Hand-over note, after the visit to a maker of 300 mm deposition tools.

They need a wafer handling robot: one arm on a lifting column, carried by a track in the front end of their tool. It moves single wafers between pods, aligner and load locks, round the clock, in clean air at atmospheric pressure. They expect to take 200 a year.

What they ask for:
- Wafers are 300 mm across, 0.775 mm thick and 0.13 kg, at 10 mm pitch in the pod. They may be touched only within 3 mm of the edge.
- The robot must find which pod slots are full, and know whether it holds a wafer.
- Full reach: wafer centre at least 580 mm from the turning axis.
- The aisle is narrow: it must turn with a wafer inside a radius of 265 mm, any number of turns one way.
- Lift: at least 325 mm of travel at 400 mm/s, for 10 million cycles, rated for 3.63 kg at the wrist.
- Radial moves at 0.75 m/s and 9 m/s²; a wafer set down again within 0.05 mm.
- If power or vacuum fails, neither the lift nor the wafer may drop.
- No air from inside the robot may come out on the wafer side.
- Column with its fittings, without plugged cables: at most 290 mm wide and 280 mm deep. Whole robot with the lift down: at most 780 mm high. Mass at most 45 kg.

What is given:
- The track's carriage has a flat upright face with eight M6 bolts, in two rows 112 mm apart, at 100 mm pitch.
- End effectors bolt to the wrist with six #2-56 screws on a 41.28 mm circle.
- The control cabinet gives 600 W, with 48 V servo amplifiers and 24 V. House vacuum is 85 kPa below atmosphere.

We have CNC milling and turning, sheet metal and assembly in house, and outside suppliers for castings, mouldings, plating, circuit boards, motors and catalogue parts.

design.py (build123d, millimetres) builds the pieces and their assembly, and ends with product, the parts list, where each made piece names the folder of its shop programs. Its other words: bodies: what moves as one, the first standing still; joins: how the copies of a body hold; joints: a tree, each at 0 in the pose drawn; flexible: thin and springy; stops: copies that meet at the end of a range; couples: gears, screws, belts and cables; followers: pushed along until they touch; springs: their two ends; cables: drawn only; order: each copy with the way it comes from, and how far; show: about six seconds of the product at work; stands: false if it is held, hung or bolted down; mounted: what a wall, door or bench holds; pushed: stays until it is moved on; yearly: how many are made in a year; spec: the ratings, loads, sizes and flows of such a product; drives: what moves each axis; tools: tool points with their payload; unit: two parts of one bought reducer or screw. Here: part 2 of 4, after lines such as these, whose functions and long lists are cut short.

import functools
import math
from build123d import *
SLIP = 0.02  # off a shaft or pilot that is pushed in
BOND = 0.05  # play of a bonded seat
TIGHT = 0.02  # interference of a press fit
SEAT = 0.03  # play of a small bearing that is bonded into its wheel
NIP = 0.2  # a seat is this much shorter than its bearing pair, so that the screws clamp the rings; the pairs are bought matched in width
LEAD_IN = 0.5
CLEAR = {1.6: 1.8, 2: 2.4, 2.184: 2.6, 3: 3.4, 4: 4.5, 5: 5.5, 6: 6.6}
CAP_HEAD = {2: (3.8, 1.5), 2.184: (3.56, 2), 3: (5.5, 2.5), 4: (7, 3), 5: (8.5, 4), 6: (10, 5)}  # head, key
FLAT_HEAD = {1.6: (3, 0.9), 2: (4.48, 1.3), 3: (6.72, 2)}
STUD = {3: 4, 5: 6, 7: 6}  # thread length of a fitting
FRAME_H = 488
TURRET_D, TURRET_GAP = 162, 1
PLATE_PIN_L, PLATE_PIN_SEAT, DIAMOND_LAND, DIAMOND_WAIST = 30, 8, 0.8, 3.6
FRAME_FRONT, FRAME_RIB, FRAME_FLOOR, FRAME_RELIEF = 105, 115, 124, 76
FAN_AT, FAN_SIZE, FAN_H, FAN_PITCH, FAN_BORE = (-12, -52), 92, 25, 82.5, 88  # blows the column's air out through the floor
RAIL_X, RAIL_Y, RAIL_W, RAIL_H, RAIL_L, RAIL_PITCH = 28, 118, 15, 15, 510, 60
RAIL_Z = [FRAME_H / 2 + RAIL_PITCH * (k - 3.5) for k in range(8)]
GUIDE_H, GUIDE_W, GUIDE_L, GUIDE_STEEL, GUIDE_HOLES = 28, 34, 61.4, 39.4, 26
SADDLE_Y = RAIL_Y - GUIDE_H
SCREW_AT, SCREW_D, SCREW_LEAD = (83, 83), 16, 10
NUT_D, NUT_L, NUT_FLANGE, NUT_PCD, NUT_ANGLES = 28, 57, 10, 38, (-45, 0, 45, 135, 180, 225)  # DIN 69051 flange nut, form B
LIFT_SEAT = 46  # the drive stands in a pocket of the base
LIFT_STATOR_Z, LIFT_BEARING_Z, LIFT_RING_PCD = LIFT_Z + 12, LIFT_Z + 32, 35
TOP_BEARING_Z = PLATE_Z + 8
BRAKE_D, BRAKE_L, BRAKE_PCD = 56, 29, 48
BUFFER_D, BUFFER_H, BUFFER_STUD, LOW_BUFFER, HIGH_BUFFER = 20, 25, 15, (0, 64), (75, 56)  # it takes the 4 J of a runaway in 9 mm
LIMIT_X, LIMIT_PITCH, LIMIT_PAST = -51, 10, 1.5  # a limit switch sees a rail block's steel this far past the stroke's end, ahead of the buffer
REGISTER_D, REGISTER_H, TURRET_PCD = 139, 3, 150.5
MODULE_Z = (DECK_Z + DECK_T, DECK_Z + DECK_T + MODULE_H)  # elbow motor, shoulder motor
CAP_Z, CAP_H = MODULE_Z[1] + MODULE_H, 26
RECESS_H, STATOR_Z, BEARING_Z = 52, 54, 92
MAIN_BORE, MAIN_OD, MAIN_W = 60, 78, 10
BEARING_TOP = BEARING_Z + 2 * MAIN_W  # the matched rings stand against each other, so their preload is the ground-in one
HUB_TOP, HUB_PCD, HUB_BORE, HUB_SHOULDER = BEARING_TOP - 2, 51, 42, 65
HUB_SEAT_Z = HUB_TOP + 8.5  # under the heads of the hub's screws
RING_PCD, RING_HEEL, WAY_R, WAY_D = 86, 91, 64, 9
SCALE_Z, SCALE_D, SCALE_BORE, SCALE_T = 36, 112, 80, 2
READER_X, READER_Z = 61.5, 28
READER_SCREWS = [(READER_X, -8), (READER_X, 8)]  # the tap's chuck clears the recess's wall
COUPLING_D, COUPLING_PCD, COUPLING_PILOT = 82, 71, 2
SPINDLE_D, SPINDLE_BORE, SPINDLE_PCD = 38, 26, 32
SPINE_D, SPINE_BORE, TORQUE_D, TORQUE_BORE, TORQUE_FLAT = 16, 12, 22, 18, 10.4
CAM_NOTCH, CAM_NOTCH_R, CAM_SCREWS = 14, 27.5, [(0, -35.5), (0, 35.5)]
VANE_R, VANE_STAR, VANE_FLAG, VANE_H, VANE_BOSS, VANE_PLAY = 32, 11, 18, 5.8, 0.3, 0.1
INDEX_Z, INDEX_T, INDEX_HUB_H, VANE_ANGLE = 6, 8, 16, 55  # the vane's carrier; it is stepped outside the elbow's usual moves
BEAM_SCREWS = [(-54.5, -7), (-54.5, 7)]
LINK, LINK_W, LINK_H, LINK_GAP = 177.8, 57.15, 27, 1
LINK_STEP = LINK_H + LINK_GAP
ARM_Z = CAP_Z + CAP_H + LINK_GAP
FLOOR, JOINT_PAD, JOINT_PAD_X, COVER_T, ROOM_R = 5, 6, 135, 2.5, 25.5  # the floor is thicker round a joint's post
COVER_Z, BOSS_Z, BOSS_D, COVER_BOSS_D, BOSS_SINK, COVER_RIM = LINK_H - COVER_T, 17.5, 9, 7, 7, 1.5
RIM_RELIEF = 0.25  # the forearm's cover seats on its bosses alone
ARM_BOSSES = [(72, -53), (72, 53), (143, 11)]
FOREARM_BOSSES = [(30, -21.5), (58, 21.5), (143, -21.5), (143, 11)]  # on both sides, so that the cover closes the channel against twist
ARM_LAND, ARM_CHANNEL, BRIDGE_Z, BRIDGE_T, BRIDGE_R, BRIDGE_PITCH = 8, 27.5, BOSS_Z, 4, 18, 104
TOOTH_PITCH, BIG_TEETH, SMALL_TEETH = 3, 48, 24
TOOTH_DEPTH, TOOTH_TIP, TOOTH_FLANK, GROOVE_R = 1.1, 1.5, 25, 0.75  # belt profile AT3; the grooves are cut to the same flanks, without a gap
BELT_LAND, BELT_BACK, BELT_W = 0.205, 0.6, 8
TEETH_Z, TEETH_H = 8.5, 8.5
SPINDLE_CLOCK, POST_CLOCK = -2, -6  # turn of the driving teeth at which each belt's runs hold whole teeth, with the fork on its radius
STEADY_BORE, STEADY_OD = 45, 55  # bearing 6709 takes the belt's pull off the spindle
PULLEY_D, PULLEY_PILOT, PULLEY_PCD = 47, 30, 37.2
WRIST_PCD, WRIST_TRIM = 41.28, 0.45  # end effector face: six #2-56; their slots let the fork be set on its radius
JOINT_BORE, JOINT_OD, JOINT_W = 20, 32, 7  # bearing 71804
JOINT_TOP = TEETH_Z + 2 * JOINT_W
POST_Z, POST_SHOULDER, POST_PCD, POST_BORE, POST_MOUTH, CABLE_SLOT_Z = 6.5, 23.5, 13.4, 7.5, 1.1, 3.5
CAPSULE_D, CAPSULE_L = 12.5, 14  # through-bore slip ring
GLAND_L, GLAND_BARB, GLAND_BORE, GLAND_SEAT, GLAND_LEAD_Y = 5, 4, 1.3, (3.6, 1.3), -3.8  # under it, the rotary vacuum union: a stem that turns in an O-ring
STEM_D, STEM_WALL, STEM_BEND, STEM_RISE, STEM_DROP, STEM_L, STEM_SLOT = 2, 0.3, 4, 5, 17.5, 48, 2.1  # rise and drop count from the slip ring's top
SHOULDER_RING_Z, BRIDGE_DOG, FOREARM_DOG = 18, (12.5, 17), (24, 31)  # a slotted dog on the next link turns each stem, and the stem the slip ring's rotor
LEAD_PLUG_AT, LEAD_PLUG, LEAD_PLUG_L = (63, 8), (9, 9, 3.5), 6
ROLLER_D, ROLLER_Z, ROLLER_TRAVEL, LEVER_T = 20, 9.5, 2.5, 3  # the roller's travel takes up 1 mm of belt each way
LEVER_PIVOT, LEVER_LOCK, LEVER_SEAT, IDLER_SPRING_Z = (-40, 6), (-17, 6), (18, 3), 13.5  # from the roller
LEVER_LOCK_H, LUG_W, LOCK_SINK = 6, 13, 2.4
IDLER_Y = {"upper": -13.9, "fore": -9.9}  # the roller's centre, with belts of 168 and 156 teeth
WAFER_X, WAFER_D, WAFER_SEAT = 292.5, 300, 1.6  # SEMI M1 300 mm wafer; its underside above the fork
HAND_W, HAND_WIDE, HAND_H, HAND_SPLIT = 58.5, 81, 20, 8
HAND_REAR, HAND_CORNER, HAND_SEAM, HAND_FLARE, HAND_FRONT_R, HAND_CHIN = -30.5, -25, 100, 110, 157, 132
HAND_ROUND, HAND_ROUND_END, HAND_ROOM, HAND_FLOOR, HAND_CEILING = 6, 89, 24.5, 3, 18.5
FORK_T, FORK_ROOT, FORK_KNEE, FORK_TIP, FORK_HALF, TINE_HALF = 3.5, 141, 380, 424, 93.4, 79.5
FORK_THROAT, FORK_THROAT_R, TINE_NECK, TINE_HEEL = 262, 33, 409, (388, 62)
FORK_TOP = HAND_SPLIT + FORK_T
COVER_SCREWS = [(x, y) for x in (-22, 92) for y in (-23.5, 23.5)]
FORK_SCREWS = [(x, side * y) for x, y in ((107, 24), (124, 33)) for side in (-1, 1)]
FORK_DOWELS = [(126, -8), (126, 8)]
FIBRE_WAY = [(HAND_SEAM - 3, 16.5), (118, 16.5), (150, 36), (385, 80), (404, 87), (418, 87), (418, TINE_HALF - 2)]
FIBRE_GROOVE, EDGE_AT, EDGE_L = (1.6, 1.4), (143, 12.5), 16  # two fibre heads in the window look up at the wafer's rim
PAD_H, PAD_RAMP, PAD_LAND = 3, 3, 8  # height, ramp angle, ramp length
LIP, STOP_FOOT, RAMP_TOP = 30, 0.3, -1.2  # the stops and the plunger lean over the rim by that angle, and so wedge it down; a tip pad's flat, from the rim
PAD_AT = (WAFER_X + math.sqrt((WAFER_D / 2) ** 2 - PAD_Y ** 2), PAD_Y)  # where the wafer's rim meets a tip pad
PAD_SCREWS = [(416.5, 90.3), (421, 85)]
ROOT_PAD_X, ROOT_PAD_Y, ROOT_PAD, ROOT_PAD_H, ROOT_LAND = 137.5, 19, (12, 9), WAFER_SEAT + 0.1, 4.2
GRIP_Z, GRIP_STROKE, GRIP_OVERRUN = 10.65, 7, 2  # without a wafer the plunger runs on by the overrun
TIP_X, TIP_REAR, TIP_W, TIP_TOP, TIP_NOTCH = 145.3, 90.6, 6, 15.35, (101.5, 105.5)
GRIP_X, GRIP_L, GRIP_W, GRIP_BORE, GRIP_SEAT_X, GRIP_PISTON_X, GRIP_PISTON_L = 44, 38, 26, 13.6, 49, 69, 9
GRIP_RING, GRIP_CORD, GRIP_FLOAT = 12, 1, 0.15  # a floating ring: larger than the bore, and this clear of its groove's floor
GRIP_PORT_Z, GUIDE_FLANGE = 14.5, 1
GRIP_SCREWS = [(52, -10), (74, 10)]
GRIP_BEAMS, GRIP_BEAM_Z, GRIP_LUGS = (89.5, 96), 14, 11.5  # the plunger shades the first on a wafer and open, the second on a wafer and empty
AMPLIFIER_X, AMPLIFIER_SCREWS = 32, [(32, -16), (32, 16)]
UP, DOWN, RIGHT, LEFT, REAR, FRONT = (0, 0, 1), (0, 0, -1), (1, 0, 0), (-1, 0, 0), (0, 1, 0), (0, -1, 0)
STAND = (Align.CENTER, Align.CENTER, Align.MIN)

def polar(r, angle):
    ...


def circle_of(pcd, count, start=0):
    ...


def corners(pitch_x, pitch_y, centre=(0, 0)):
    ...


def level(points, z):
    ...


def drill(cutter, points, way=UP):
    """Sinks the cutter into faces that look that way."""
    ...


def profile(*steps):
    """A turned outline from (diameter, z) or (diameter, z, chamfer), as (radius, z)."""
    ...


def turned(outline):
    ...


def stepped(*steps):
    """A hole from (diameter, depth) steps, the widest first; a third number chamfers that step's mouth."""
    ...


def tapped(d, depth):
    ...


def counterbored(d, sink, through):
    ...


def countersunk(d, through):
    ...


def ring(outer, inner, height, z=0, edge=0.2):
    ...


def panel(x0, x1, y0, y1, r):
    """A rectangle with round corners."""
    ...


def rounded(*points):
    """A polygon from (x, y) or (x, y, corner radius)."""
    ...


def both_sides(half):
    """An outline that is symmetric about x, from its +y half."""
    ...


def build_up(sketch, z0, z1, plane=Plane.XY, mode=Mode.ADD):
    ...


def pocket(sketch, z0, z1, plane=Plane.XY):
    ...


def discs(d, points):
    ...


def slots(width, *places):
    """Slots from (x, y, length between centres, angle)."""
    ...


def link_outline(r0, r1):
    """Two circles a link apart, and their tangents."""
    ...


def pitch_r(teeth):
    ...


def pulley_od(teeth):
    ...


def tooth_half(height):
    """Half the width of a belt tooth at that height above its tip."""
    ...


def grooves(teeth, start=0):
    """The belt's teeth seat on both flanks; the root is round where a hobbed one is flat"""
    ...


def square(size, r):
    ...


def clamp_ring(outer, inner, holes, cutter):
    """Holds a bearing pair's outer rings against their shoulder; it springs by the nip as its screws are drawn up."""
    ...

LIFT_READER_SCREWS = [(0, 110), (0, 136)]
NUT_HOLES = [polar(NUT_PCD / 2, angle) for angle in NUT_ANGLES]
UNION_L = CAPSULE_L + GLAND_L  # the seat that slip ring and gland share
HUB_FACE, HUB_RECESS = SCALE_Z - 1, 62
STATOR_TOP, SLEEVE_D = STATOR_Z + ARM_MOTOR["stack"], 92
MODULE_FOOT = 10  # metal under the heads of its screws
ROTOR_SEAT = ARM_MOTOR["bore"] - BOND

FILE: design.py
ROTOR_HUB = profile((HUB_RECESS, HUB_FACE, LEAD_IN), (SCALE_BORE - 0.1, HUB_FACE, LEAD_IN), (SCALE_BORE - 0.1, SCALE_Z + SCALE_T), (86, SCALE_Z + SCALE_T), (86, 42), (78, 42), (78, STATOR_Z - 2),
                    (ROTOR_SEAT, STATOR_Z - 2), (ROTOR_SEAT, STATOR_TOP + 4, LEAD_IN), (HUB_SHOULDER, STATOR_TOP + 4), (HUB_SHOULDER, BEARING_Z), (MAIN_BORE - SLIP / 2, BEARING_Z),
                    (MAIN_BORE - SLIP / 2, HUB_TOP - NIP, LEAD_IN), (HUB_BORE, HUB_TOP - NIP, LEAD_IN), (HUB_BORE, STATOR_TOP - 2), (HUB_RECESS, STATOR_TOP - 2))


def make_rotor_hub():
    with BuildPart() as hub:
        add(turned(ROTOR_HUB))
        drill(tapped(4, 10), level(circle_of(HUB_PCD, 6), HUB_TOP - NIP))
        drill(tapped(3, 6), level(CAM_SCREWS, HUB_FACE), DOWN)
    return hub.part


def make_main_bearing_ring():
    return clamp_ring(94, 73, circle_of(RING_PCD, 6), stepped((CLEAR[3], 2)))


def hub_nose(bore):
    """Enters the upper bearing and clamps the inner rings."""
    return (bore, HUB_TOP, LEAD_IN), (MAIN_BORE - SLIP, HUB_TOP, 0.3), (MAIN_BORE - SLIP, BEARING_TOP), (HUB_SHOULDER, BEARING_TOP)


SPINDLE_TOP = ARM_Z + TEETH_Z - MODULE_Z[0]
SPINDLE = profile(*hub_nose(SPINDLE_BORE), (HUB_SHOULDER, HUB_SEAT_Z, LEAD_IN), (SPINDLE_D - SLIP, HUB_SEAT_Z), (SPINDLE_D - SLIP, SPINDLE_TOP, LEAD_IN), (SPINDLE_BORE, SPINDLE_TOP, LEAD_IN))


def make_spindle():
    """Carries the lower motor's torque up through the upper one to the shoulder pulley."""
    with BuildPart() as spindle:
        add(turned(SPINDLE))
        drill(stepped((CLEAR[4], HUB_SEAT_Z - HUB_TOP)), level(circle_of(HUB_PCD, 6), HUB_SEAT_Z))
        drill(tapped(3, 8.5), level(circle_of(SPINDLE_PCD, 6), SPINDLE_TOP))
    return spindle.part


COUPLING_TOP = ARM_Z + COUPLING_PILOT - MODULE_Z[1]
COUPLING_FLANGE = COUPLING_TOP - BEARING_TOP - 3
COUPLING = profile(*hub_nose(41), (HUB_SHOULDER, BEARING_TOP + 3), (COUPLING_D - SLIP, BEARING_TOP + 3, 0.3), (COUPLING_D - SLIP, COUPLING_TOP, LEAD_IN),
                   (STEADY_OD - 4, COUPLING_TOP), (STEADY_OD - 4, COUPLING_TOP - 0.5), (41, COUPLING_TOP - 0.5))
COUPLING_DOWEL = polar(COUPLING_PCD / 2, 150)


def make_arm_coupling():
    with BuildPart() as coupling:
        add(turned(COUPLING))
        drill(counterbored(4, COUPLING_TOP - HUB_SEAT_Z, COUPLING_TOP - HUB_TOP), level(circle_of(HUB_PCD, 6, 30), COUPLING_TOP))
        drill(stepped((4, COUPLING_FLANGE)), level(circle_of(COUPLING_PCD, 6), COUPLING_TOP))
        drill(stepped((4 - TIGHT, 7), (3.8, 9)), level([COUPLING_DOWEL], COUPLING_TOP))
    return coupling.part


TURRET_CAP = profile((REGISTER_D, 0, LEAD_IN), (TURRET_D, 0, 0.3), (TURRET_D, CAP_H, 0.3), (COUPLING_D + 1, CAP_H, 0.3), (COUPLING_D + 1, CAP_H - 4), (REGISTER_D, CAP_H - 4))


def make_turret_cap():
    """Its narrow gaps to the coupling and the arm are the shoulder's labyrinth seal."""
    with BuildPart() as cap:
        add(turned(TURRET_CAP))
        drill(counterbored(4, CAP_H - MODULE_FOOT, CAP_H), level(circle_of(TURRET_PCD, 6), CAP_H))
    return cap.part


# ---------------------------------------------------------------- arm
def joint_seat():
    """At a link's far end: the boss that locates a post, its screws, and the cables' way in under the pulley."""
    build_up(discs(POST_SHOULDER, [(LINK, 0)]), JOINT_PAD, TEETH_Z)
    drill(stepped((JOINT_BORE, TEETH_Z - POST_Z + NIP, 0.3)), [(LINK, 0, TEETH_Z)])
    pocket(panel(JOINT_PAD_X - 6, LINK + 3, -2.75, 2.75, 2.7), CABLE_SLOT_Z, TEETH_Z)
    drill(countersunk(3, POST_Z), [(LINK + x, y, 0) for x, y in circle_of(POST_PCD, 3)], DOWN)


def on_lever(idler, x, y):
    """A point of the idler's lever, as its link has it."""
    return LINK / 2 - x, IDLER_Y[idler] - y


def cover_seats(bosses, idler):
    """The cover's bosses, the lever's pivot, and the slot of its lock screw, which is reached from outside."""
    build_up(discs(BOSS_D, bosses), FLOOR, BOSS_Z)
    drill(counterbored(3, BOSS_SINK, BOSS_Z), level(bosses, 0), DOWN)
    drill(stepped((4 - TIGHT, FLOOR)), [(*on_lever(idler, *LEVER_PIVOT), 0)], DOWN)
    slot = (*on_lever(idler, *LEVER_LOCK), round(2 * ROLLER_TRAVEL * (1 - LEVER_LOCK[0] / LEVER_PIVOT[0]), 1), 90)
    pocket(slots(CLEAR[4], slot), 0, FLOOR)
    pocket(slots(8.2, slot), 0, LOCK_SINK)


def cover_bosses(bosses, top):
    build_up(discs(COVER_BOSS_D, bosses), BOSS_Z, top)
    drill(tapped(3, 6.5), level(bosses, BOSS_Z), DOWN)
    drill(stepped((PULLEY_D + 1, LINK_H - BOSS_Z)), [(LINK, 0, LINK_H)])


def stem_dog(span, foot, stem_z):
    """A slotted post in which a union's stem lies."""
    build_up(panel(*span, -3, 3, 1), foot, stem_z + STEM_D / 2)
    pocket(slots(STEM_SLOT, (sum(span) / 2, 0, span[1] - span[0], 0)), stem_z - STEM_D / 2, stem_z + STEM_D / 2)


IDLER_SPRING = dict(wire=1.3, outer=10, active_coils=12, free_length=42.5, fitted_length=26)  # 52 N tensions the elbow's belt to 168 N; its peak torque needs 153
WRIST_SPRING = dict(wire=1, outer=10, active_coils=4, free_length=19, fitted_length=round(ROOM_R + IDLER_Y["fore"] - LEVER_SEAT[1], 1))  # 19 N: 68 N in the wrist's belt


def make_upper_arm():
    x, y = on_lever("upper", *LEVER_SEAT)
    with BuildPart() as arm:
        build_up(link_outline(TURRET_D / 2, LINK_W / 2), 0, LINK_H)
        chamfer(arm.edges().group_by(Axis.Z)[-1], 0.3)
        pocket(link_outline(TURRET_D / 2 - COVER_RIM, LINK_W / 2 - COVER_RIM), COVER_Z, LINK_H)
        pocket(link_outline(TURRET_D / 2 - 4, ROOM_R), BOSS_Z, LINK_H)
        pocket(panel(0, LINK - 2, -ARM_CHANNEL, ARM_CHANNEL, 12), ARM_LAND, LINK_H)  # the belt's channel
        pocket(panel(46, LINK - 2, -ARM_CHANNEL, ARM_CHANNEL, 12), JOINT_PAD, LINK_H)
        pocket(panel(54, JOINT_PAD_X, -ARM_CHANNEL, ARM_CHANNEL, 4.5), FLOOR, LINK_H)
        pocket(discs(2 * ROOM_R, [(LINK, 0)]), JOINT_PAD, LINK_H)
        pocket(discs(88, [(0, 0)]), ARM_LAND, LINK_H)
        pocket(panel(x - 8, x + 8, y - IDLER_SPRING["fitted_length"], y, 3), ARM_LAND, LINK_H)  # the idler spring's seat
        for angle in (-48, 48, 120, 160, 200, 240):
            pocket(discs(28, [polar(61.5, angle)]), FLOOR, LINK_H)
        drill(stepped((COUPLING_D, COUPLING_PILOT, LEAD_IN), (STEADY_OD + SEAT, ARM_LAND, 0.3)), [(0, 0, 0)], DOWN)
        drill(stepped((CLEAR[4], ARM_LAND)), level(circle_of(COUPLING_PCD, 6), ARM_LAND))
        drill(stepped((4.02, ARM_LAND)), level([COUPLING_DOWEL], ARM_LAND))
        drill(tapped(3, 7.5), [(0, side * BRIDGE_PITCH / 2, BRIDGE_Z) for side in (-1, 1)])
        joint_seat()
        cover_seats(ARM_BOSSES, "upper")
    return arm.part


def make_upper_arm_cover():
    with BuildPart() as cover:
        build_up(link_outline(TURRET_D / 2 - COVER_RIM - 0.1, LINK_W / 2 - COVER_RIM - 0.1), COVER_Z, LINK_H)
        cover_bosses(ARM_BOSSES, COVER_Z)
    return cover.part


def make_bridge():
    """Spans the shoulder pulley, and turns the torque tube and the shoulder's stem; it lifts off for a change of belt."""
    with BuildPart() as bridge:
        build_up(rounded(*[(y, x, r) for x, y, r in both_sides([(-BRIDGE_PITCH / 2 - 6, 6, 4), (0, BRIDGE_R, 20), (BRIDGE_PITCH / 2 + 6, 6, 4)])]), 0, BRIDGE_T)
        stem_dog(BRIDGE_DOG, BRIDGE_T, SHOULDER_RING_Z + STEM_RISE - BRIDGE_Z)
        drill(stepped((TORQUE_D, BRIDGE_T)), [(0, 0, BRIDGE_T)])
        drill(stepped((2, BRIDGE_R)), [(BRIDGE_R, 0, BRIDGE_T / 2)], RIGHT)
        drill(countersunk(3, BRIDGE_T), [(0, side * BRIDGE_PITCH / 2, BRIDGE_T) for side in (-1, 1)])
    return bridge.part


BIG_OD, SMALL_OD, TEETH_TOP = pulley_od(BIG_TEETH), pulley_od(SMALL_TEETH), TEETH_Z + TEETH_H
SKIRT_Z = COUPLING_PILOT + 0.5
SHOULDER_PULLEY = profile((SPINDLE_D, SKIRT_Z, 0.3), (STEADY_BORE - SLIP / 2, SKIRT_Z, LEAD_IN), (STEADY_BORE - SLIP / 2, TEETH_Z), (BIG_OD, TEETH_Z), (BIG_OD, TEETH_TOP),
                          (SPINDLE_BORE - 2, TEETH_TOP), (SPINDLE_BORE - 2, TEETH_Z), (SPINDLE_D, TEETH_Z))


def make_shoulder_pulley():
    with BuildPart() as pulley:
        add(turned(SHOULDER_PULLEY))
        pocket(grooves(BIG_TEETH), TEETH_Z, TEETH_TOP)
        drill(counterbored(3, 3.5, TEETH_H), level(circle_of(SPINDLE_PCD, 6), TEETH_TOP))
    return pulley.part


JOINT_PULLEY = profile((JOINT_OD, TEETH_Z + NIP, 0.3), (BIG_OD, TEETH_Z + NIP), (BIG_OD, TEETH_TOP), (PULLEY_D, TEETH_TOP), (PULLEY_D, LINK_STEP, 0.2), (PULLEY_PILOT - SLIP, LINK_STEP),
                       (PULLEY_PILOT - SLIP, LINK_STEP + 2, 0.3), (25, LINK_STEP + 2), (25, JOINT_TOP + 1), (29, JOINT_TOP + 1), (29, JOINT_TOP), (JOINT_OD, JOINT_TOP))
PULLEY_DOWEL = polar(PULLEY_PCD / 2, 135)


def make_joint_pulley():
    """Elbow and wrist share it: the forearm takes its six M3, the hand its six #2-56."""
    with BuildPart() as pulley:
        add(turned(JOINT_PULLEY))
        pocket(grooves(BIG_TEETH), TEETH_Z, TEETH_TOP)
        drill(tapped(3, 6.5), level(circle_of(PULLEY_PCD, 6), LINK_STEP))
        drill(tapped(2.184, 6), level(circle_of(WRIST_PCD, 6, 30), LINK_STEP))
        drill(stepped((2.5 - TIGHT, 3.5), (2.3, 5)), level([PULLEY_DOWEL], LINK_STEP))
        drill(tapped(2, 5), level(circle_of(PULLEY_PCD, 4, 15), TEETH_Z + NIP), DOWN)
    return pulley.part


def make_pulley_ring():
    return clamp_ring(PULLEY_D + 1, 29, circle_of(PULLEY_PCD, 4, 15), countersunk(2, 2))


def post_profile(top, *head):
    journal = JOINT_BORE - SLIP / 2
    return profile((POST_BORE, POST_Z, POST_MOUTH), (journal, POST_Z, LEAD_IN), (journal, JOINT_TOP), (POST_SHOULDER, JOINT_TOP), *head,
                   (CAPSULE_D, top, 0.3), (CAPSULE_D, top - UNION_L), (10, top - UNION_L), (10, top - UNION_L - GLAND_BARB), (POST_BORE, top - UNION_L - GLAND_BARB))


ELBOW_POST_TOP, WRIST_POST_TOP = LINK_STEP + TEETH_TOP, LINK_STEP + GRIP_PORT_Z - STEM_RISE
ELBOW_POST = post_profile(ELBOW_POST_TOP, (POST_SHOULDER, LINK_STEP + TEETH_Z), (SMALL_OD, LINK_STEP + TEETH_Z), (SMALL_OD, ELBOW_POST_TOP))
WRIST_POST = post_profile(WRIST_POST_TOP, (POST_SHOULDER, WRIST_POST_TOP, 0.3))


def make_elbow_post():
    """Stands in the upper arm; its head is the fixed pulley of the wrist's belt."""
    with BuildPart() as post:
        add(turned(ELBOW_POST))
        pocket(grooves(SMALL_TEETH, POST_CLOCK), LINK_STEP + TEETH_Z, ELBOW_POST_TOP)
        drill(tapped(3, 6.5), level(circle_of(POST_PCD, 3), POST_Z), DOWN)
    return post.part


def make_wrist_post():
    with BuildPart() as post:
        add(turned(WRIST_POST))
        drill(tapped(3, 6.5), level(circle_of(POST_PCD, 3), POST_Z), DOWN)
    return post.part


GLAND_SEAL_Z, GLAND_GUIDE = GLAND_L - GLAND_SEAT[1], STEM_D + 0.1
UNION_GLAND = profile((GLAND_BORE, -GLAND_BARB), (STEM_D, -GLAND_BARB, 0.15), (STEM_D, 0), (CAPSULE_D - BOND, 0, 0.15), (CAPSULE_D - BOND, GLAND_L, 0.15), (GLAND_SEAT[0], GLAND_L),
                      (GLAND_SEAT[0], GLAND_SEAL_Z), (GLAND_GUIDE, GLAND_SEAL_Z), (GLAND_GUIDE, 1), (GLAND_BORE, 1))


def make_union_gland():
    """The fixed half of a rotary vacuum union; the slip ring shuts its O-ring in, and sends its lead down through it."""
    with BuildPart() as gland:
        add(turned(UNION_GLAND))
        drill(stepped((2.5, GLAND_L)), [(0, GLAND_LEAD_Y, GLAND_L)])
    return gland.part


def make_union_stem():
    """The turning half: it carries the vacuum up through the slip ring, and is the arm that turns its rotor."""
    with BuildPart() as stem:
        with BuildLine(Plane.XZ):
            FilletPolyline((0, -STEM_DROP), (0, STEM_RISE), (STEM_L, STEM_RISE), radius=STEM_BEND)
        with BuildSketch(Plane.XY.offset(-STEM_DROP)):
            Circle(STEM_D / 2)
            Circle(STEM_D / 2 - STEM_WALL, mode=Mode.SUBTRACT)
        sweep()
    return stem.part


def make_idler_lever():
    """It swings on a pin until its spring has tensioned the belt; a screw from below then locks it. The roller's axis is its origin."""
    (heel, y), (x, seat) = LEVER_PIVOT, LEVER_SEAT
    lug = panel(x - LUG_W / 2, x + LUG_W / 2, seat - 4, seat + 2.5, 1)
    with BuildPart() as lever:
        build_up(rounded((x + LUG_W / 2, seat - 4, 1), (x + LUG_W / 2, seat + 2.5, 1), (x - 8, seat + 2.5, 4), (0, y + 5, 10), (heel - 5, y + 5, 4.5), (heel - 5, y - 5, 4.5), (0, -7, 10)), FLOOR, FLOOR + LEVER_T)
        build_up(discs(6.5, [(0, 0)]), FLOOR, ROLLER_Z)
        build_up(discs(8, [LEVER_LOCK]), FLOOR, FLOOR + LEVER_LOCK_H)
        build_up(lug, FLOOR, IDLER_SPRING_Z + 6.5)
        drill(stepped((4, 6)), level([(0, 0), LEVER_LOCK], FLOOR), DOWN)
        drill(stepped((4.03, LEVER_T)), level([LEVER_PIVOT], FLOOR), DOWN)
        drill(stepped((IDLER_SPRING["outer"] + 0.4, 2.5)), [(x, seat + 2.5, IDLER_SPRING_Z)], REAR)
    return lever.part


IDLER_ROLLER = profile((10.5, -1), (ROLLER_D, -1, 0.2), (ROLLER_D, BELT_W, 0.2), (12 + SEAT, BELT_W, 0.3), (12 + SEAT, 0), (10.5, 0))


def make_idler_roller():
    return turned(IDLER_ROLLER)


def coil(spring):
    with BuildPart() as tube:
        Cylinder(spring["outer"] / 2, spring["fitted_length"], align=STAND)
        Cylinder(spring["outer"] / 2 - spring["wire"], spring["fitted_length"], align=STAND, mode=Mode.SUBTRACT)
    return tube.part


def make_idler_spring():
    return coil(IDLER_SPRING)


def make_wrist_idler_spring():
    return coil(WRIST_SPRING)


def make_forearm():
    with BuildPart() as arm:
        build_up(link_outline(LINK_W / 2, LINK_W / 2), 0, COVER_Z)
        pocket(link_outline(ROOM_R, ROOM_R), BOSS_Z, COVER_Z)
        with BuildSketch() as room:
            add(link_outline(ROOM_R, ROOM_R))
            add(discs(BOSS_D, FOREARM_BOSSES), mode=Mode.SUBTRACT)
            fillet(room.vertices().filter_by(lambda v: 1 < v.X < LINK - 1 and abs(abs(v.Y) - ROOM_R) < 0.01), 3)
        pocket(room.sketch, JOINT_PAD, BOSS_Z)
        pocket(room.sketch & panel(-LINK_W, JOINT_PAD_X, -ROOM_R, ROOM_R, 3), FLOOR, JOINT_PAD)
        stem_dog(FOREARM_DOG, FLOOR, TEETH_TOP + STEM_RISE)
        drill(stepped((PULLEY_PILOT, FLOOR, 0.3)), [(0, 0, 0)], DOWN)
        drill(stepped((CLEAR[3], FLOOR)), level(circle_of(PULLEY_PCD, 6), FLOOR))
        drill(stepped((2.52, FLOOR)), level([PULLEY_DOWEL], FLOOR))
        joint_seat()
        cover_seats(FOREARM_BOSSES, "fore")
    return arm.part


def make_forearm_cover():
    with BuildPart() as cover:
        build_up(link_outline(LINK_W / 2, LINK_W / 2), COVER_Z + RIM_RELIEF, LINK_H)
        chamfer(cover.edges().group_by(Axis.Z)[-1], 0.3)
        build_up(link_outline(ROOM_R - 0.1, ROOM_R - 0.1), COVER_Z - 1, COVER_Z + RIM_RELIEF)  # its lip closes the seam
        cover_bosses(FOREARM_BOSSES, COVER_Z)
    return cover.part


# ---------------------------------------------------------------- hand
def hand_tail():
    """The narrow part of the wrist housing, with its bowed end."""
    half = HAND_W / 2
    with BuildSketch() as tail:
        with BuildLine():
            ThreePointArc((HAND_CORNER, half), (HAND_REAR, 0), (HAND_CORNER, -half))
            Polyline((HAND_CORNER, -half), (HAND_SEAM, -half), (HAND_SEAM, half), (HAND_CORNER, half))
        make_face()
        fillet(tail.vertices().group_by(Axis.X)[0], 7)
    return tail.sketch


HAND_CHEEK = [(HAND_SEAM, HAND_W / 2), (HAND_FLARE, HAND_WIDE / 2, 4)]


def hand_head():
    """The wide part, hollowed in front to the wafer's rim."""
    with BuildSketch() as head:
        add(rounded(*both_sides([*HAND_CHEEK, (FORK_ROOT + 5, HAND_WIDE / 2)])))
        with Locations((WAFER_X, 0)):
            Circle(HAND_FRONT_R, mode=Mode.SUBTRACT)
    return head.sketch


def hand_room(front):
    """The room for the gripper, clear of the cover's four screws"""
    with BuildSketch() as room:
        add(rounded(*both_sides([(-25, 18.5, 4), (-15, 18.5, 2), (-12, HAND_ROOM, 4), (85, HAND_ROOM, 4), (88, 19, 2), (front, 19, 4)])))
    return room.sketch


GRIP_FRONT = GRIP_X + GRIP_L
GRIP_SWITCH_SCREWS = [(x, side * GRIP_LUGS) for x in GRIP_BEAMS for side in (-1, 1)]


def make_wrist_housing():
    rib = GRIP_FRONT + GUIDE_FLANGE + 0.1
    with BuildPart() as housing:
        build_up(hand_tail(), 0, HAND_SPLIT)
        build_up(hand_head(), 0, HAND_SPLIT)
        pocket(panel(HAND_CHIN, HAND_CHIN + 30, -HAND_WIDE, HAND_WIDE, 1), 0, 5)
        pocket(hand_room(HAND_SEAM + 3), HAND_FLOOR, HAND_SPLIT)
        build_up(panel(rib, rib + 2.5, -6, 6, 1), HAND_FLOOR, 6.5)  # shuts the plunger's guide in
        drill(stepped((PULLEY_PILOT, HAND_FLOOR, 0.3)), [(0, 0, 0)], DOWN)
        pocket(slots(CLEAR[2.184], *[(*polar(WRIST_PCD / 2, angle), 2 * WRIST_TRIM, angle + 90) for angle in range(30, 360, 60)]), 0, HAND_FLOOR)
        drill(stepped((2.5 + 2 * WRIST_TRIM, HAND_FLOOR)), level([PULLEY_DOWEL], HAND_FLOOR))
        drill(counterbored(2, 2.2, HAND_SPLIT), level(COVER_SCREWS, 0), DOWN)
        drill(counterbored(3, 4.5, HAND_SPLIT), level(FORK_SCREWS, 0), DOWN)
        drill(stepped((3 - TIGHT, HAND_SPLIT)), level(FORK_DOWELS, HAND_SPLIT))
        drill(countersunk(3, HAND_FLOOR), level(GRIP_SCREWS + AMPLIFIER_SCREWS, 0), DOWN)
        drill(stepped((2, HAND_FLOOR)), level(GRIP_SWITCH_SCREWS, HAND_FLOOR))
    return housing.part


def make_wrist_cover():
    run_out = HAND_W / 2 + 2  # axis of the cutter that rounds the edge
    with BuildPart() as cover:
        build_up(hand_tail(), HAND_SPLIT, HAND_H)
        fillet(cover.edges().group_by(Axis.Z)[-1].filter_by(lambda e: e.center().X < HAND_SEAM - 1), HAND_ROUND)
        with Locations((HAND_ROUND_END, 0, HAND_SPLIT)):
            Box(HAND_SEAM - HAND_ROUND_END, HAND_W, HAND_H - HAND_SPLIT, align=(Align.MIN, Align.CENTER, Align.MIN))
        for side in (-1, 1):  # the rounding runs out before the seam
            with BuildSketch(Plane.XZ.shift_origin((HAND_ROUND_END, 0, HAND_H)).offset(side * run_out)):
                Rectangle(HAND_ROUND + 2, HAND_ROUND, align=(Align.MIN, Align.MAX))
                with Locations((HAND_ROUND + 2, -HAND_ROUND)):
                    Circle(HAND_ROUND, mode=Mode.SUBTRACT)
            revolve(axis=Axis((HAND_ROUND_END, -side * run_out, 0), (0, 0, side)), revolution_arc=90, mode=Mode.SUBTRACT)
        pocket(hand_room(HAND_SEAM + 10), HAND_SPLIT, HAND_CEILING)
        drill(tapped(2, 7), level(COVER_SCREWS, HAND_SPLIT), DOWN)
    return cover.part


def make_fork_clamp():
    with BuildPart() as clamp:
        build_up(hand_head(), FORK_TOP, HAND_H)
        chamfer(clamp.edges().group_by(Axis.Z)[-1], 0.4)
        pocket(panel(HAND_SEAM - 10, TIP_X, -TIP_W / 2 - 0.5, TIP_W / 2 + 0.5, 1), FORK_TOP, TIP_TOP + 0.15)  # the plunger's channel; its roof keeps the lip upright
        drill(tapped(3, 5.8), level(FORK_SCREWS, FORK_TOP), DOWN)
        drill(stepped((3.02, 4), (2.8, 5.5)), level(FORK_DOWELS, FORK_TOP), DOWN)
    return clamp.part


def fibre_way(side):
    """Centre line of a mapping fibre's groove; the two ends look at each other across the tips."""
    with BuildLine() as way:
        FilletPolyline(*[(x, side * y) for x, y in FIBRE_WAY], radius=6)
    return way.wire()


ROOT_PAD_SCREWS = [(2, -2.1), (2, 2.1)]


def make_fork():
    heel_x, heel_y = TINE_HEEL
    lean = math.atan2(heel_y, heel_x - FORK_THROAT - FORK_THROAT_R) - math.asin(FORK_THROAT_R / math.hypot(heel_x - FORK_THROAT - FORK_THROAT_R, heel_y))
    apex = heel_x - heel_y / math.tan(lean)  # where the tines' inner edges would meet
    with BuildPart() as fork:
        build_up(rounded(*both_sides([*HAND_CHEEK, (FORK_ROOT, HAND_WIDE / 2), (FORK_KNEE, FORK_HALF, 120), (FORK_TIP, FORK_HALF, 1), (FORK_TIP, TINE_HALF, 1),
                                    (TINE_NECK, TINE_HALF, 4), (heel_x, heel_y, 8), (apex, 0, FORK_THROAT_R)])), 0, FORK_T)
        pocket(panel(HAND_SEAM - 10, TIP_X - 2, -TIP_W / 2 - 0.5, TIP_W / 2 + 0.5, 1), 0, FORK_T)
        pocket(panel(137, 146.5, -14, 14, 2.6), 0, FORK_T)  # window round the plunger's tip
        for side in (-1, 1):
            with BuildSketch() as groove:
                make_face(fibre_way(side).offset_2d(FIBRE_GROOVE[0] / 2).edges())
                add(slots(FIBRE_GROOVE[0], ((HAND_SEAM + EDGE_AT[0]) / 2 - 2, side * EDGE_AT[1], EDGE_AT[0] - HAND_SEAM + 2, 0)))
            pocket(groove.sketch, 0, FIBRE_GROOVE[1])
            pads = [(x, side * y) for x, y in PAD_SCREWS] + [(ROOT_PAD_X + x, side * ROOT_PAD_Y + y) for x, y in ROOT_PAD_SCREWS]
            drill(stepped((1.6, FORK_T)), level(pads, FORK_T))
        drill(stepped((CLEAR[3], FORK_T)), level(FORK_SCREWS, FORK_T))
        drill(stepped((3.02, FORK_T)), level(FORK_DOWELS, FORK_T))
    return fork.part


PAD_ANGLE = math.degrees(math.atan2(PAD_AT[1], PAD_AT[0] - WAFER_X))
PAD_PLACE = Pos(*PAD_AT) * Rot(0, 0, PAD_ANGLE)  # x points away from the wafer's centre

def ramp(x, z, way):
    """What a pad's ramp leaves free: it falls from (x, z) toward the wafer."""
    run, fall = polar(20, PAD_RAMP)
    pocket(rounded((x, z), (x, PAD_H + 1), (x - way * run, PAD_H + 1), (x - way * run, z - fall)), -30, 30, Plane.XZ)


def overhang(height):
    return height * math.tan(math.radians(LIP))


def own(x, y):
    """A point of the left tine, as the tip pad has it."""
    return tuple((PAD_PLACE.inverse() * Pos(x, y)).position)[:2]


@functools.cache
def make_left_tip_pad():
    end = FORK_TIP - 0.8
    with BuildPart() as pad:
        build_up(rounded(own(FORK_KNEE, TINE_HALF), (*own(end, TINE_HALF), 1), (*own(end, FORK_HALF), 1), own(FORK_KNEE, FORK_HALF)), 0, PAD_H)
        pocket(panel(-PAD_LAND - 60, -PAD_LAND, -60, 60, 1), 0, PAD_H)
        ramp(RAMP_TOP, WAFER_SEAT, 1)
        pocket(rounded((RAMP_TOP, WAFER_SEAT), (STOP_FOOT, WAFER_SEAT), (STOP_FOOT - overhang(PAD_H - WAFER_SEAT), PAD_H), (RAMP_TOP, PAD_H)), -30, 30, Plane.XZ)
        drill(countersunk(1.6, PAD_H), level([own(*p) for p in PAD_SCREWS], PAD_H))
    return pad.part


def make_right_tip_pad():
    with BuildPart() as pad:
        add(mirror(make_left_tip_pad(), Plane.XZ, mode=Mode.PRIVATE))
    return pad.part


def make_root_pad():
    with BuildPart() as pad:
        build_up(panel(0, ROOT_PAD[0], -ROOT_PAD[1] / 2, ROOT_PAD[1] / 2, 1), 0, ROOT_PAD_H)
        ramp(ROOT_LAND, ROOT_PAD_H, -1)
        drill(countersunk(1.6, PAD_H), level(ROOT_PAD_SCREWS, ROOT_PAD_H))
    return pad.part


GRIP_SPRING = dict(wire=0.7, outer=10, active_coils=10, free_length=37, fitted_length=GRIP_PISTON_X - GRIP_SEAT_X)  # 5 N on the wafer, 6.3 N drawn back; the ring drags under 1 N
SPRING_BORE = GRIP_SPRING["outer"] + 0.5


def make_grip_cylinder():
    """Vacuum behind the piston draws the plunger back; the wrist's stem is bonded into its port"""
    with BuildPart() as block:
        build_up(panel(GRIP_X, GRIP_FRONT, -GRIP_W / 2, GRIP_W / 2, 2), HAND_FLOOR, HAND_CEILING - 0.2)
        drill(stepped((GRIP_BORE, GRIP_FRONT - GRIP_PISTON_X + GRIP_STROKE, 0.3), (SPRING_BORE, GRIP_FRONT - GRIP_SEAT_X)), [(GRIP_FRONT, 0, GRIP_Z)], RIGHT)
        drill(stepped((STEM_D + BOND, GRIP_SEAT_X - GRIP_X)), [(GRIP_X, 0, GRIP_PORT_Z)], LEFT)
        drill(tapped(3, 6), level(GRIP_SCREWS, HAND_FLOOR), DOWN)
    return block.part


GRIP_GROOVE, GRIP_SEAL = round(GRIP_BORE - 2 * (GRIP_CORD + GRIP_FLOAT), 2), (1, 2.3)  # the vacuum draws the ring against the groove's rear wall
GRIP_PISTON = profile((0, 0), (GRIP_BORE - 0.1, 0, 0.3), (GRIP_BORE - 0.1, GRIP_SEAL[0]), (GRIP_GROOVE, GRIP_SEAL[0]), (GRIP_GROOVE, GRIP_SEAL[1]), (GRIP_BORE - 0.1, GRIP_SEAL[1]),
                      (GRIP_BORE - 0.1, GRIP_PISTON_L, 0.3), (0, GRIP_PISTON_L))
GUIDE_DEPTH = GRIP_FRONT - GRIP_PISTON_X - GRIP_PISTON_L
BUSH_L = GUIDE_DEPTH + GUIDE_FLANGE
GRIP_GUIDE = profile((3.1, 0), (GRIP_BORE + 2 * TIGHT, 0, 0.3), (GRIP_BORE + 2 * TIGHT, GUIDE_DEPTH), (GRIP_BORE + 1.4, GUIDE_DEPTH), (GRIP_BORE + 1.4, BUSH_L), (3.1, BUSH_L))
ROD_L, ROD_IN_PISTON = 25, 5.5
ROD_X = GRIP_PISTON_X + GRIP_PISTON_L - ROD_IN_PISTON
TIP_HOLE = round(ROD_X + ROD_L - TIP_REAR, 1)


def make_grip_piston():
    with BuildPart() as piston:
        add(turned(GRIP_PISTON))
        drill(tapped(3, ROD_IN_PISTON + 0.5), [(0, 0, GRIP_PISTON_L)])
    return piston.part


def make_grip_guide():
    """Guides the rod, vents the cylinder's front along it, and stops the piston"""
    return turned(GRIP_GUIDE)


def make_plunger_tip():
    """Its nose leans over the wafer's rim; its tail, with a notch, shades the two light switches."""
    sole, heel, brow, notch = HAND_SPLIT + 0.1, GRIP_Z - 3, TIP_TOP - 0.3, GRIP_BEAM_Z - 2
    with BuildPart() as tip:
        build_up(rounded((TIP_REAR, heel), (HAND_SEAM - 1, heel), (HAND_SEAM + 2, sole), (TIP_X - overhang(brow - sole), sole), (TIP_X, brow), (TIP_X, TIP_TOP),
                         (TIP_NOTCH[1], TIP_TOP), (TIP_NOTCH[1], notch, 1.5), (TIP_NOTCH[0], notch, 1.5), (TIP_NOTCH[0], TIP_TOP), (TIP_REAR, TIP_TOP)), -TIP_W / 2, TIP_W / 2, Plane.XZ)
        drill(tapped(3, TIP_HOLE + 0.5), [(TIP_REAR, 0, GRIP_Z)], LEFT)
    return tip.part


def make_grip_spring():
    return coil(GRIP_SPRING)


def hexagon(across_flats):
    with BuildSketch() as sketch:
        RegularPolygon(across_flats / 2, 6, major_radius=False)
    return sketch.sketch


def headed(outline, key, top, depth):
    with BuildPart() as screw:
        add(turned(outline))
        pocket(hexagon(key), top - depth, top)
    return screw.part


@functools.cache
def cap_screw(d, length):
    """ISO 4762, or ASME B18.3 for #2-56."""
    head, key = CAP_HEAD[d]
    return headed(profile((0, -length), (d, -length, 0.12 * d), (d, 0), (head, 0), (head, d, 0.08 * d), (0, d)), key, d, 0.55 * d)


@functools.cache
def flat_screw(d, length):
    """ISO 10642; the M1.6 has the head of DIN 965."""
    head, key = FLAT_HEAD[d]
    return headed(profile((0, -length), (d, -length, 0.1 * d), (d, (d - head) / 2), (head, 0), (0, 0)), key, 0, 0.44 * d)


def set_screw(d, length):
    """ISO 4026"""
    return headed(profile((0, -length), (d, -length, 0.12 * d), (d, 0), (0, 0)), 0.45 * d, 0, 0.4 * length)


def make_skin_screw():
    return headed(profile((0, -5), (3, -5, 0.3), (3, 0), (5.5, 0), (5.5, 0.8, 0.3), (0, 0.8)), 1.5, 0.8, 1.5)


def button_screw(length):
    """ISO 7380, M4"""
    return headed(profile((0, -length), (4, -length, 0.48), (4, 0), (7.6, 0), (7.6, 0.33), (6.9, 0.88), (3.1, 2.2), (0, 2.2)), 2.5, 2.2, 1.3)


def make_vane_pivot():
    return headed(profile((0, -7), (3, -7, 0.3), (3, -1.5), (2.2, -1.5), (2.2, 0), (4, 0), (4, 6), (7, 6), (7, 9, 0.3), (0, 9)), 2, 9, 1.5)


@functools.cache
def dowel(d, length):
    """ISO 2338"""
    return turned(profile((0, 0), (d, 0, 0.1 * d), (d, length, 0.1 * d), (0, length)))


def make_diamond_pin():
    """Its head, 4 g6, bears on two lands along y and is relieved along x."""
    half = DIAMOND_LAND / 2
    apex = math.sqrt(2 ** 2 - half ** 2) / (1 - DIAMOND_LAND / DIAMOND_WAIST)
    with BuildPart() as pin:
        build_up(rounded((DIAMOND_WAIST / 2, 0), (0, apex), (-DIAMOND_WAIST / 2, 0), (0, -apex)), PLATE_PIN_SEAT, PLATE_PIN_L)
        add(turned(profile((0, 0), (4 - SLIP / 2, 0), (4 - SLIP / 2, PLATE_PIN_L, LEAD_IN), (0, PLATE_PIN_L))), mode=Mode.INTERSECT)
        add(turned(profile((0, 0), (4, 0, 0.4), (4, PLATE_PIN_SEAT), (0, PLATE_PIN_SEAT))))
    return pin.part


def disc(d, height):
    return turned(profile((0, 0), (d, 0, 0.15), (d, height, 0.15), (0, height)))


def key(size, length):
    """DIN 6885 B, standing on its end."""
    return Box(size, size, length, align=STAND)


def o_ring(bore, cord):
    return Torus((bore + cord) / 2, cord / 2)


LOCK_NUT_H = 7


def make_lock_nut():
    with BuildPart() as nut:
        build_up(square(19, 1), 0, LOCK_NUT_H)
        add(turned(profile((12, 0), (23, 0, 1), (23, LOCK_NUT_H, 1), (12, LOCK_NUT_H))), mode=Mode.INTERSECT)
        drill(stepped((1.5, 2)), [(9.5, 0, LOCK_NUT_H / 2)], RIGHT)  # the socket of its set screw
    return nut.part


def standoff(height, stud, bore_depth):
    with BuildPart() as post:
        build_up(hexagon(5.5), 0, height)
        add(turned(profile((0, -stud), (3, -stud, 0.3), (3, 0), (0, 0))))
        drill(stepped((3, bore_depth)), [(0, 0, height)])
    return post.part


BEARINGS = {604: (4, 12, 4, 7.2), 608: (8, 22, 7, 12.5), 6000: (10, 26, 8, 15.1), 7001: (12, 28, 8, 17.1), 6802: (15, 24, 5, 17.9), 71804: (20, 32, 7, 23.8),
            6709: (STEADY_BORE, STEADY_OD, 6, 49)}


@functools.cache
def inner_ring(size):
    bore, _, width, land = BEARINGS[size]
    return turned(profile((bore, 0), (land, 0), (land, width), (bore, width)))


@functools.cache
def outer_ring(size):
    _, outer, width, land = BEARINGS[size]
    return turned(profile((land + 0.5, 0), (outer, 0, 0.3), (outer, width, 0.3), (land + 0.5, width)))


BALL_CIRCLE, BALL_D, BALL_COUNT = 69, 4.5, 28


def main_race(inner, outer):
    with BuildPart() as race:
        add(turned(ring(outer, inner, MAIN_W, edge=0.4)))
        with Locations((0, 0, MAIN_W / 2)):
            Torus(BALL_CIRCLE / 2, 0.52 * BALL_D, mode=Mode.SUBTRACT)
    return race.part


def make_main_outer_ring():
    return main_race(BALL_CIRCLE + 0.6 * BALL_D, MAIN_OD)


def make_main_inner_ring():
    return main_race(MAIN_BORE, BALL_CIRCLE - 0.6 * BALL_D)


def make_main_balls():
    with BuildPart() as balls:
        add(turned(ring(BALL_CIRCLE + 1.6, BALL_CIRCLE - 1.6, 3.6, MAIN_W / 2 - 0.9)))  # the cage
        with Locations((0, 0, MAIN_W / 2)), PolarLocations(BALL_CIRCLE / 2, BALL_COUNT):
            Sphere(BALL_D / 2)
    return balls.part


def rail_section(play):
    w, waist, h = RAIL_W / 2 + play, 5.5 + play, RAIL_H
    half = [(-play, w), (0.45 * h, w), (0.58 * h, waist), (0.68 * h, waist), (0.8 * h, w), (0.95 * h + play, w), (h + play, w - 0.05 * h)]
    return rounded(*[(y, z) for z, y in both_sides(half)])


RAIL_SINK = 5.3


def make_rail():
    with BuildPart() as rail:
        build_up(rail_section(0), -RAIL_L / 2, RAIL_L / 2, Plane.YZ)
        drill(counterbored(4, RAIL_SINK, RAIL_H), [(z - FRAME_H / 2, 0, RAIL_H) for z in RAIL_Z])
    return rail.part


def make_rail_block():
    with BuildPart() as block:
        build_up(panel(-GUIDE_W / 2, GUIDE_W / 2, 4.3, GUIDE_H, 0.5), -GUIDE_STEEL / 2, GUIDE_STEEL / 2, Plane.YZ)
        build_up(panel(0.5 - GUIDE_W / 2, GUIDE_W / 2 - 0.5, 4.3, GUIDE_H - 1.2, 0.5), -GUIDE_L / 2, GUIDE_L / 2, Plane.YZ)  # end caps
        pocket(rail_section(0.15), -GUIDE_L, GUIDE_L, Plane.YZ)
        drill(stepped((4, 5)), level(corners(GUIDE_HOLES, GUIDE_HOLES), GUIDE_H))
    return block.part


SCREW_SHOULDER, HUB_Z, BRAKE_KEY_Z = LIFT_BEARING_Z + 16, LIFT_STATOR_Z - 2, LIFT_SEAT - 9


def make_ball_screw():
    """Its ends are machined to drawing: brake, lock nut, rotor hub and bearing pair below, a k5 journal for the floating bearing above."""
    with BuildPart() as screw:
        add(turned(profile((0, LIFT_SEAT - 12), (8, LIFT_SEAT - 12, LEAD_IN), (8, HUB_Z - 8), (12, HUB_Z - 8, LEAD_IN), (12, SCREW_SHOULDER), (SCREW_D, SCREW_SHOULDER),
                           (SCREW_D, TOP_BEARING_Z, 0.6), (10.01, TOP_BEARING_Z), (10.01, TOP_BEARING_Z + 11, LEAD_IN), (0, TOP_BEARING_Z + 11))))
        with Locations((5.6, 0, HUB_Z + 3)):
            Box(3, 3, 16, align=STAND, mode=Mode.SUBTRACT)
        with Locations((0, 3.9, BRAKE_KEY_Z)):
            Box(2, 2, 8, align=STAND, mode=Mode.SUBTRACT)
    return screw.part


def make_ball_nut():
    with BuildPart() as nut:
        build_up(discs(48, [(0, 0)]), 0, NUT_FLANGE)
        Box(48, 40, NUT_FLANGE, align=STAND, mode=Mode.INTERSECT)
        add(disc(NUT_D, NUT_L))
        drill(stepped((SCREW_D, NUT_L)), [(0, 0, NUT_L)])
        drill(stepped((CLEAR[5], NUT_FLANGE)), level(NUT_HOLES, NUT_FLANGE))
    return nut.part


def stator(motor):
    with BuildPart() as stack:
        add(turned(ring(motor["od"], motor["gap_d"], motor["stack"])))
        with PolarLocations(motor["gap_d"] / 2, motor["slots"]):
            Box(2.4, 1.2, motor["stack"], align=STAND, mode=Mode.SUBTRACT)
    return stack.part


def windings(motor):
    outer, inner, tall = motor["od"] - 2 * motor["rim"], motor["gap_d"] + 2.6, motor["coil"]
    with BuildPart() as coils:
        for root, end in ((0, -tall), (motor["stack"], motor["stack"] + tall)):
            add(turned(profile((inner, root), (outer, root), (outer, end, 0.3 * tall), (inner, end, 0.3 * tall))))
            with Locations((0, 0, end)), PolarLocations((outer + inner) / 4, motor["slots"]):
                Box((outer - inner) / 2 + 2, 1, 1.5 * tall, mode=Mode.SUBTRACT)
    return coils.part


def hall_board(motor):
    """Half a ring under the lower end winding; the phase leads leave opposite it."""
    outer = (motor["od"] + motor["gap_d"]) / 2 + 4
    with BuildPart() as board:
        add(turned(ring(outer, motor["gap_d"] + 0.8, 1.2, -motor["coil"] - 1.2, 0.1)))
        Box(outer, outer, 30, align=(Align.MIN, Align.CENTER, Align.CENTER), mode=Mode.SUBTRACT)
    return board.part


def rotor(motor):
    outer, length = motor["gap_d"] - 1.2, motor["stack"] + 4
    with BuildPart() as magnets:
        add(turned(ring(outer, motor["bore"], length, -2)))
        with Locations((0, 0, -2)), PolarLocations(outer / 2, motor["poles"]):
            Box(0.55 * (outer - motor["bore"]), 0.5, length, align=STAND, mode=Mode.SUBTRACT)
    return magnets.part


BRAKE_HOLES = circle_of(BRAKE_PCD, 3, 90)


def make_brake_body():
    with BuildPart() as body:
        add(turned(ring(BRAKE_D, 15, BRAKE_L - 8.15, 8.15, LEAD_IN)))
        build_up(discs(5.5, BRAKE_HOLES), 0, 9)
        drill(stepped((3.2, BRAKE_L)), level(BRAKE_HOLES, BRAKE_L))
    return body.part


def make_brake_armature():
    with BuildPart() as armature:
        add(turned(ring(BRAKE_D - 1, 15, 3, 5)))
        pocket(discs(5.9, BRAKE_HOLES), 5, 8)
    return armature.part


def make_brake_disc():
    with BuildPart() as hub:
        add(turned(profile((8, 0), (40.5, 0), (40.5, 5), (14, 5), (14, 10), (8, 10))))
        Box(2, 5, 10, align=(Align.CENTER, Align.MIN, Align.MIN), mode=Mode.SUBTRACT)
    return hub.part


def make_buffer():
    return turned(profile((0, -BUFFER_STUD), (6, -BUFFER_STUD, 0.6), (6, 0), (BUFFER_D, 0), (BUFFER_D, BUFFER_H, 1), (0, BUFFER_H)))


FAN_HOLES, FAN_HUB, FAN_STRUT = corners(FAN_PITCH, FAN_PITCH), 37, 3


def make_fan_frame():
    """The ribbed kind, which takes through screws; the air leaves past the struts."""
    with BuildPart() as frame:
        for z in (0, FAN_H - 4):
            build_up(square(FAN_SIZE, 5), z, z + 4)
        build_up(discs(FAN_SIZE - 0.4, [(0, 0)]) + discs(8, FAN_HOLES), 0, FAN_H)
        pocket(discs(FAN_BORE, [(0, 0)]) + discs(4.3, FAN_HOLES), 0, FAN_H)
        build_up(discs(FAN_HUB, [(0, 0)]), 0, FAN_STRUT)
        with PolarLocations(0, 2, 0, 180):
            Box(FAN_SIZE - 1, 4, FAN_STRUT, align=STAND)
    return frame.part


def make_fan_rotor():
    low, high = FAN_STRUT + 0.4, FAN_H - 0.5
    with BuildPart() as rotor:
        with Locations((0, 0, (low + high) / 2)), PolarLocations(FAN_BORE / 3 + 0.5, 7):
            Box(FAN_BORE / 3, 22, 1.2, rotation=(45, 0, 0))  # flat blades
        build_up(discs(FAN_BORE - 2.4, [(0, 0)]), low, high, mode=Mode.INTERSECT)
        add(turned(profile((0, low), (FAN_HUB, low), (FAN_HUB, high, 1), (0, high))))
    return rotor.part


def make_limit_switch():
    """Inductive; it looks sideways at a rail block."""
    with BuildPart() as switch:
        build_up(panel(-10, 10, -4.5, 4.5, 1), 0, 10)
        drill(stepped((6, 4), (3.2, 10)), [(side * LIMIT_PITCH / 2, 0, 10) for side in (-1, 1)])
    return switch.part


LINEAR_SCALE_Z, LINEAR_SCALE_L, READER_DEPTH = 113, 380, FRAME_RIB - SADDLE_Y - 2.5


def make_linear_scale():
    return Box(8, 1.5, LINEAR_SCALE_L, align=(Align.CENTER, Align.MAX, Align.MIN))


def make_lift_reader():
    (_, low), (_, high) = LIFT_READER_SCREWS
    with BuildPart() as reader:
        build_up(panel(-8, 8, low - 6, high + 6, 2), -SADDLE_Y - READER_DEPTH, -SADDLE_Y, Plane.XZ)
        drill(counterbored(3, READER_DEPTH - 15, READER_DEPTH), [(x, SADDLE_Y + READER_DEPTH, z) for x, z in LIFT_READER_SCREWS], REAR)
    return reader.part


def make_ring_scale():
    return turned(ring(SCALE_D, SCALE_BORE, SCALE_T, SCALE_Z))


def make_ring_reader():
    """Hangs from the housing and looks up at the scale."""
    with BuildPart() as reader:
        build_up(panel(READER_X - 4.5, READER_X + 4.5, -12, 12, 2), READER_Z, RECESS_H)
        build_up(panel(44, READER_X + 2.5, -12, 12, 2), READER_Z, SCALE_Z - 1)
        drill(stepped((3.2, RECESS_H)), level(READER_SCREWS, RECESS_H))
    return reader.part


def make_light_switch():
    """The vane's flags pass through its slot."""
    flag = INDEX_Z + INDEX_T + VANE_BOSS
    with BuildPart() as switch:
        build_up(panel(-58, -51, -10.5, 10.5, 2), REGISTER_H, REGISTER_H + 3)
        build_up(panel(-56, -44.5, -3, 3, 0.5), REGISTER_H, 20)
        pocket(panel(-VANE_R - VANE_FLAG - 1.5, -40, -5, 5, 0.5), flag - 1.3, flag + 2.7)
        drill(stepped((3.2, 3)), level(BEAM_SCREWS, REGISTER_H + 3))
    return switch.part


def make_slip_ring_body():
    return turned(profile((2.8, -CAPSULE_L), (CAPSULE_D - BOND, -CAPSULE_L, 0.3), (CAPSULE_D - BOND, 0), (5.1, 0), (5.1, 1 - CAPSULE_L), (2.8, 1 - CAPSULE_L)))


def make_slip_ring_rotor():
    """A hollow shaft; the stem lies in the slot of its collar."""
    bore, top = STEM_D + BOND, STEM_RISE + STEM_D / 2
    with BuildPart() as rotor:
        add(turned(profile((bore, 1.05 - CAPSULE_L), (5.05, 1.05 - CAPSULE_L), (5.05, 0.1), (9, 0.1), (9, top, 0.3), (bore, top))))
        pocket(slots(STEM_SLOT, (3, 0, 6, 0)), STEM_RISE - STEM_BEND, top)
    return rotor.part


def make_lead_socket():
    length, width, height = LEAD_PLUG
    with BuildPart() as socket:
        build_up(panel(0, length, -width / 2, width / 2, 0.3), 0, height)
        pocket(panel(-1, 4, 0.7 - width / 2, width / 2 - 0.7, 0.3), 0.7, height - 0.7)
    return socket.part


def make_lead_plug():
    _, width, height = LEAD_PLUG
    with BuildPart() as plug:
        build_up(panel(-LEAD_PLUG_L, 0, -width / 2, width / 2, 0.3), 0.2, height)
        build_up(panel(-1, 3.9, 0.72 - width / 2, width / 2 - 0.72, 0.3), 0.72, height - 0.72)
    return plug.part


def belt_pitch_line(wheels, out=0):
    """The belt round (x, y, radius) anticlockwise, a radius being negative on its back: one closed wire."""
    runs = []
    for (x0, y0, r0), (x1, y1, r1) in zip(wheels, wheels[1:] + wheels[:1]):
        normal = math.degrees(math.atan2(y1 - y0, x1 - x0) - math.acos((r0 - r1) / math.hypot(x1 - x0, y1 - y0)))
        runs.append((Vector(x0, y0) + polar(r0 + out, normal), Vector(x1, y1) + polar(r1 + out, normal)))
    with BuildLine() as loop:
        for (start, end), (onward, _) in zip(runs, runs[1:] + runs[:1]):
            Line(start, end)
            TangentArc(end, onward, tangent=end - start)
    return loop.wire()


def belt(near_teeth, near_angle, far_angle, idler_y):
    """AT3 belt, its teeth seated in both pulleys; the idler bears on its back."""
    pulleys = [(0, near_teeth, near_angle, 180), (LINK, BIG_TEETH, far_angle, 0)]
    wheels = [(x, 0, pitch_r(teeth)) for x, teeth, *_ in pulleys]
    wheels.insert(1, (LINK / 2, idler_y, -ROLLER_D / 2 - BELT_BACK))
    line = belt_pitch_line(wheels)
    seated = []
    for x, teeth, angle, outermost in pulleys:
        step = 360 / teeth
        seated.append(line.param_at_point(Vector(x, 0) + polar(pitch_r(teeth), angle + step * round((outermost - angle) / step))))
    places = []
    for start, end in (seated, seated[::-1]):
        span = (end - start) % 1
        count = round(span * line.length / TOOTH_PITCH)
        places += [(start + span * k / count) % 1 for k in range(count)]
    tip = BELT_LAND + TOOTH_DEPTH
    tooth = rounded(*both_sides([(0, tooth_half(tip)), (tip, tooth_half(0))]))
    with BuildPart() as band:
        with BuildSketch(Plane.XY.offset(TEETH_Z + (TEETH_H - BELT_W) / 2)):
            make_face(belt_pitch_line(wheels, BELT_BACK).edges())
            make_face(belt_pitch_line(wheels, -BELT_LAND).edges(), mode=Mode.SUBTRACT)
            with Locations(*[Location(Plane(line @ u, x_dir=Vector(UP).cross(line % u), z_dir=UP)) for u in places]):
                add(tooth)
        extrude(amount=BELT_W, dir=UP)
    return band.part


def push_in(thread, tube):
    """Push-in fitting for that tube, with a barb behind the wall."""
    bore, tail = tube - 2, tube - 0.8
    with BuildPart() as port:
        add(turned(profile((bore, -12), (tail, -12, 0.4), (tail, -6), (thread, -6, 0.4), (thread, 0), (9.8, 0), (9.8, 13, 0.8), (7, 13), (7, 15, 0.3), (tube, 15), (tube, 2), (bore, 2))))
        build_up(hexagon(10), 0, 2)
        pocket(discs(bore, [(0, 0)]), 0, 2)
    return port.part


def barb(thread, tube):
    with BuildPart() as fitting:
        build_up(hexagon(thread + 2), 0, 3)
        add(turned(profile((0, -STUD[thread]), (thread, -STUD[thread], 0.3), (thread, 0), (tube, 0), (tube, 8, 0.3), (0, 8))))
        pocket(discs(tube - 1, [(0, 0)]), -STUD[thread], 8)
    return fitting.part
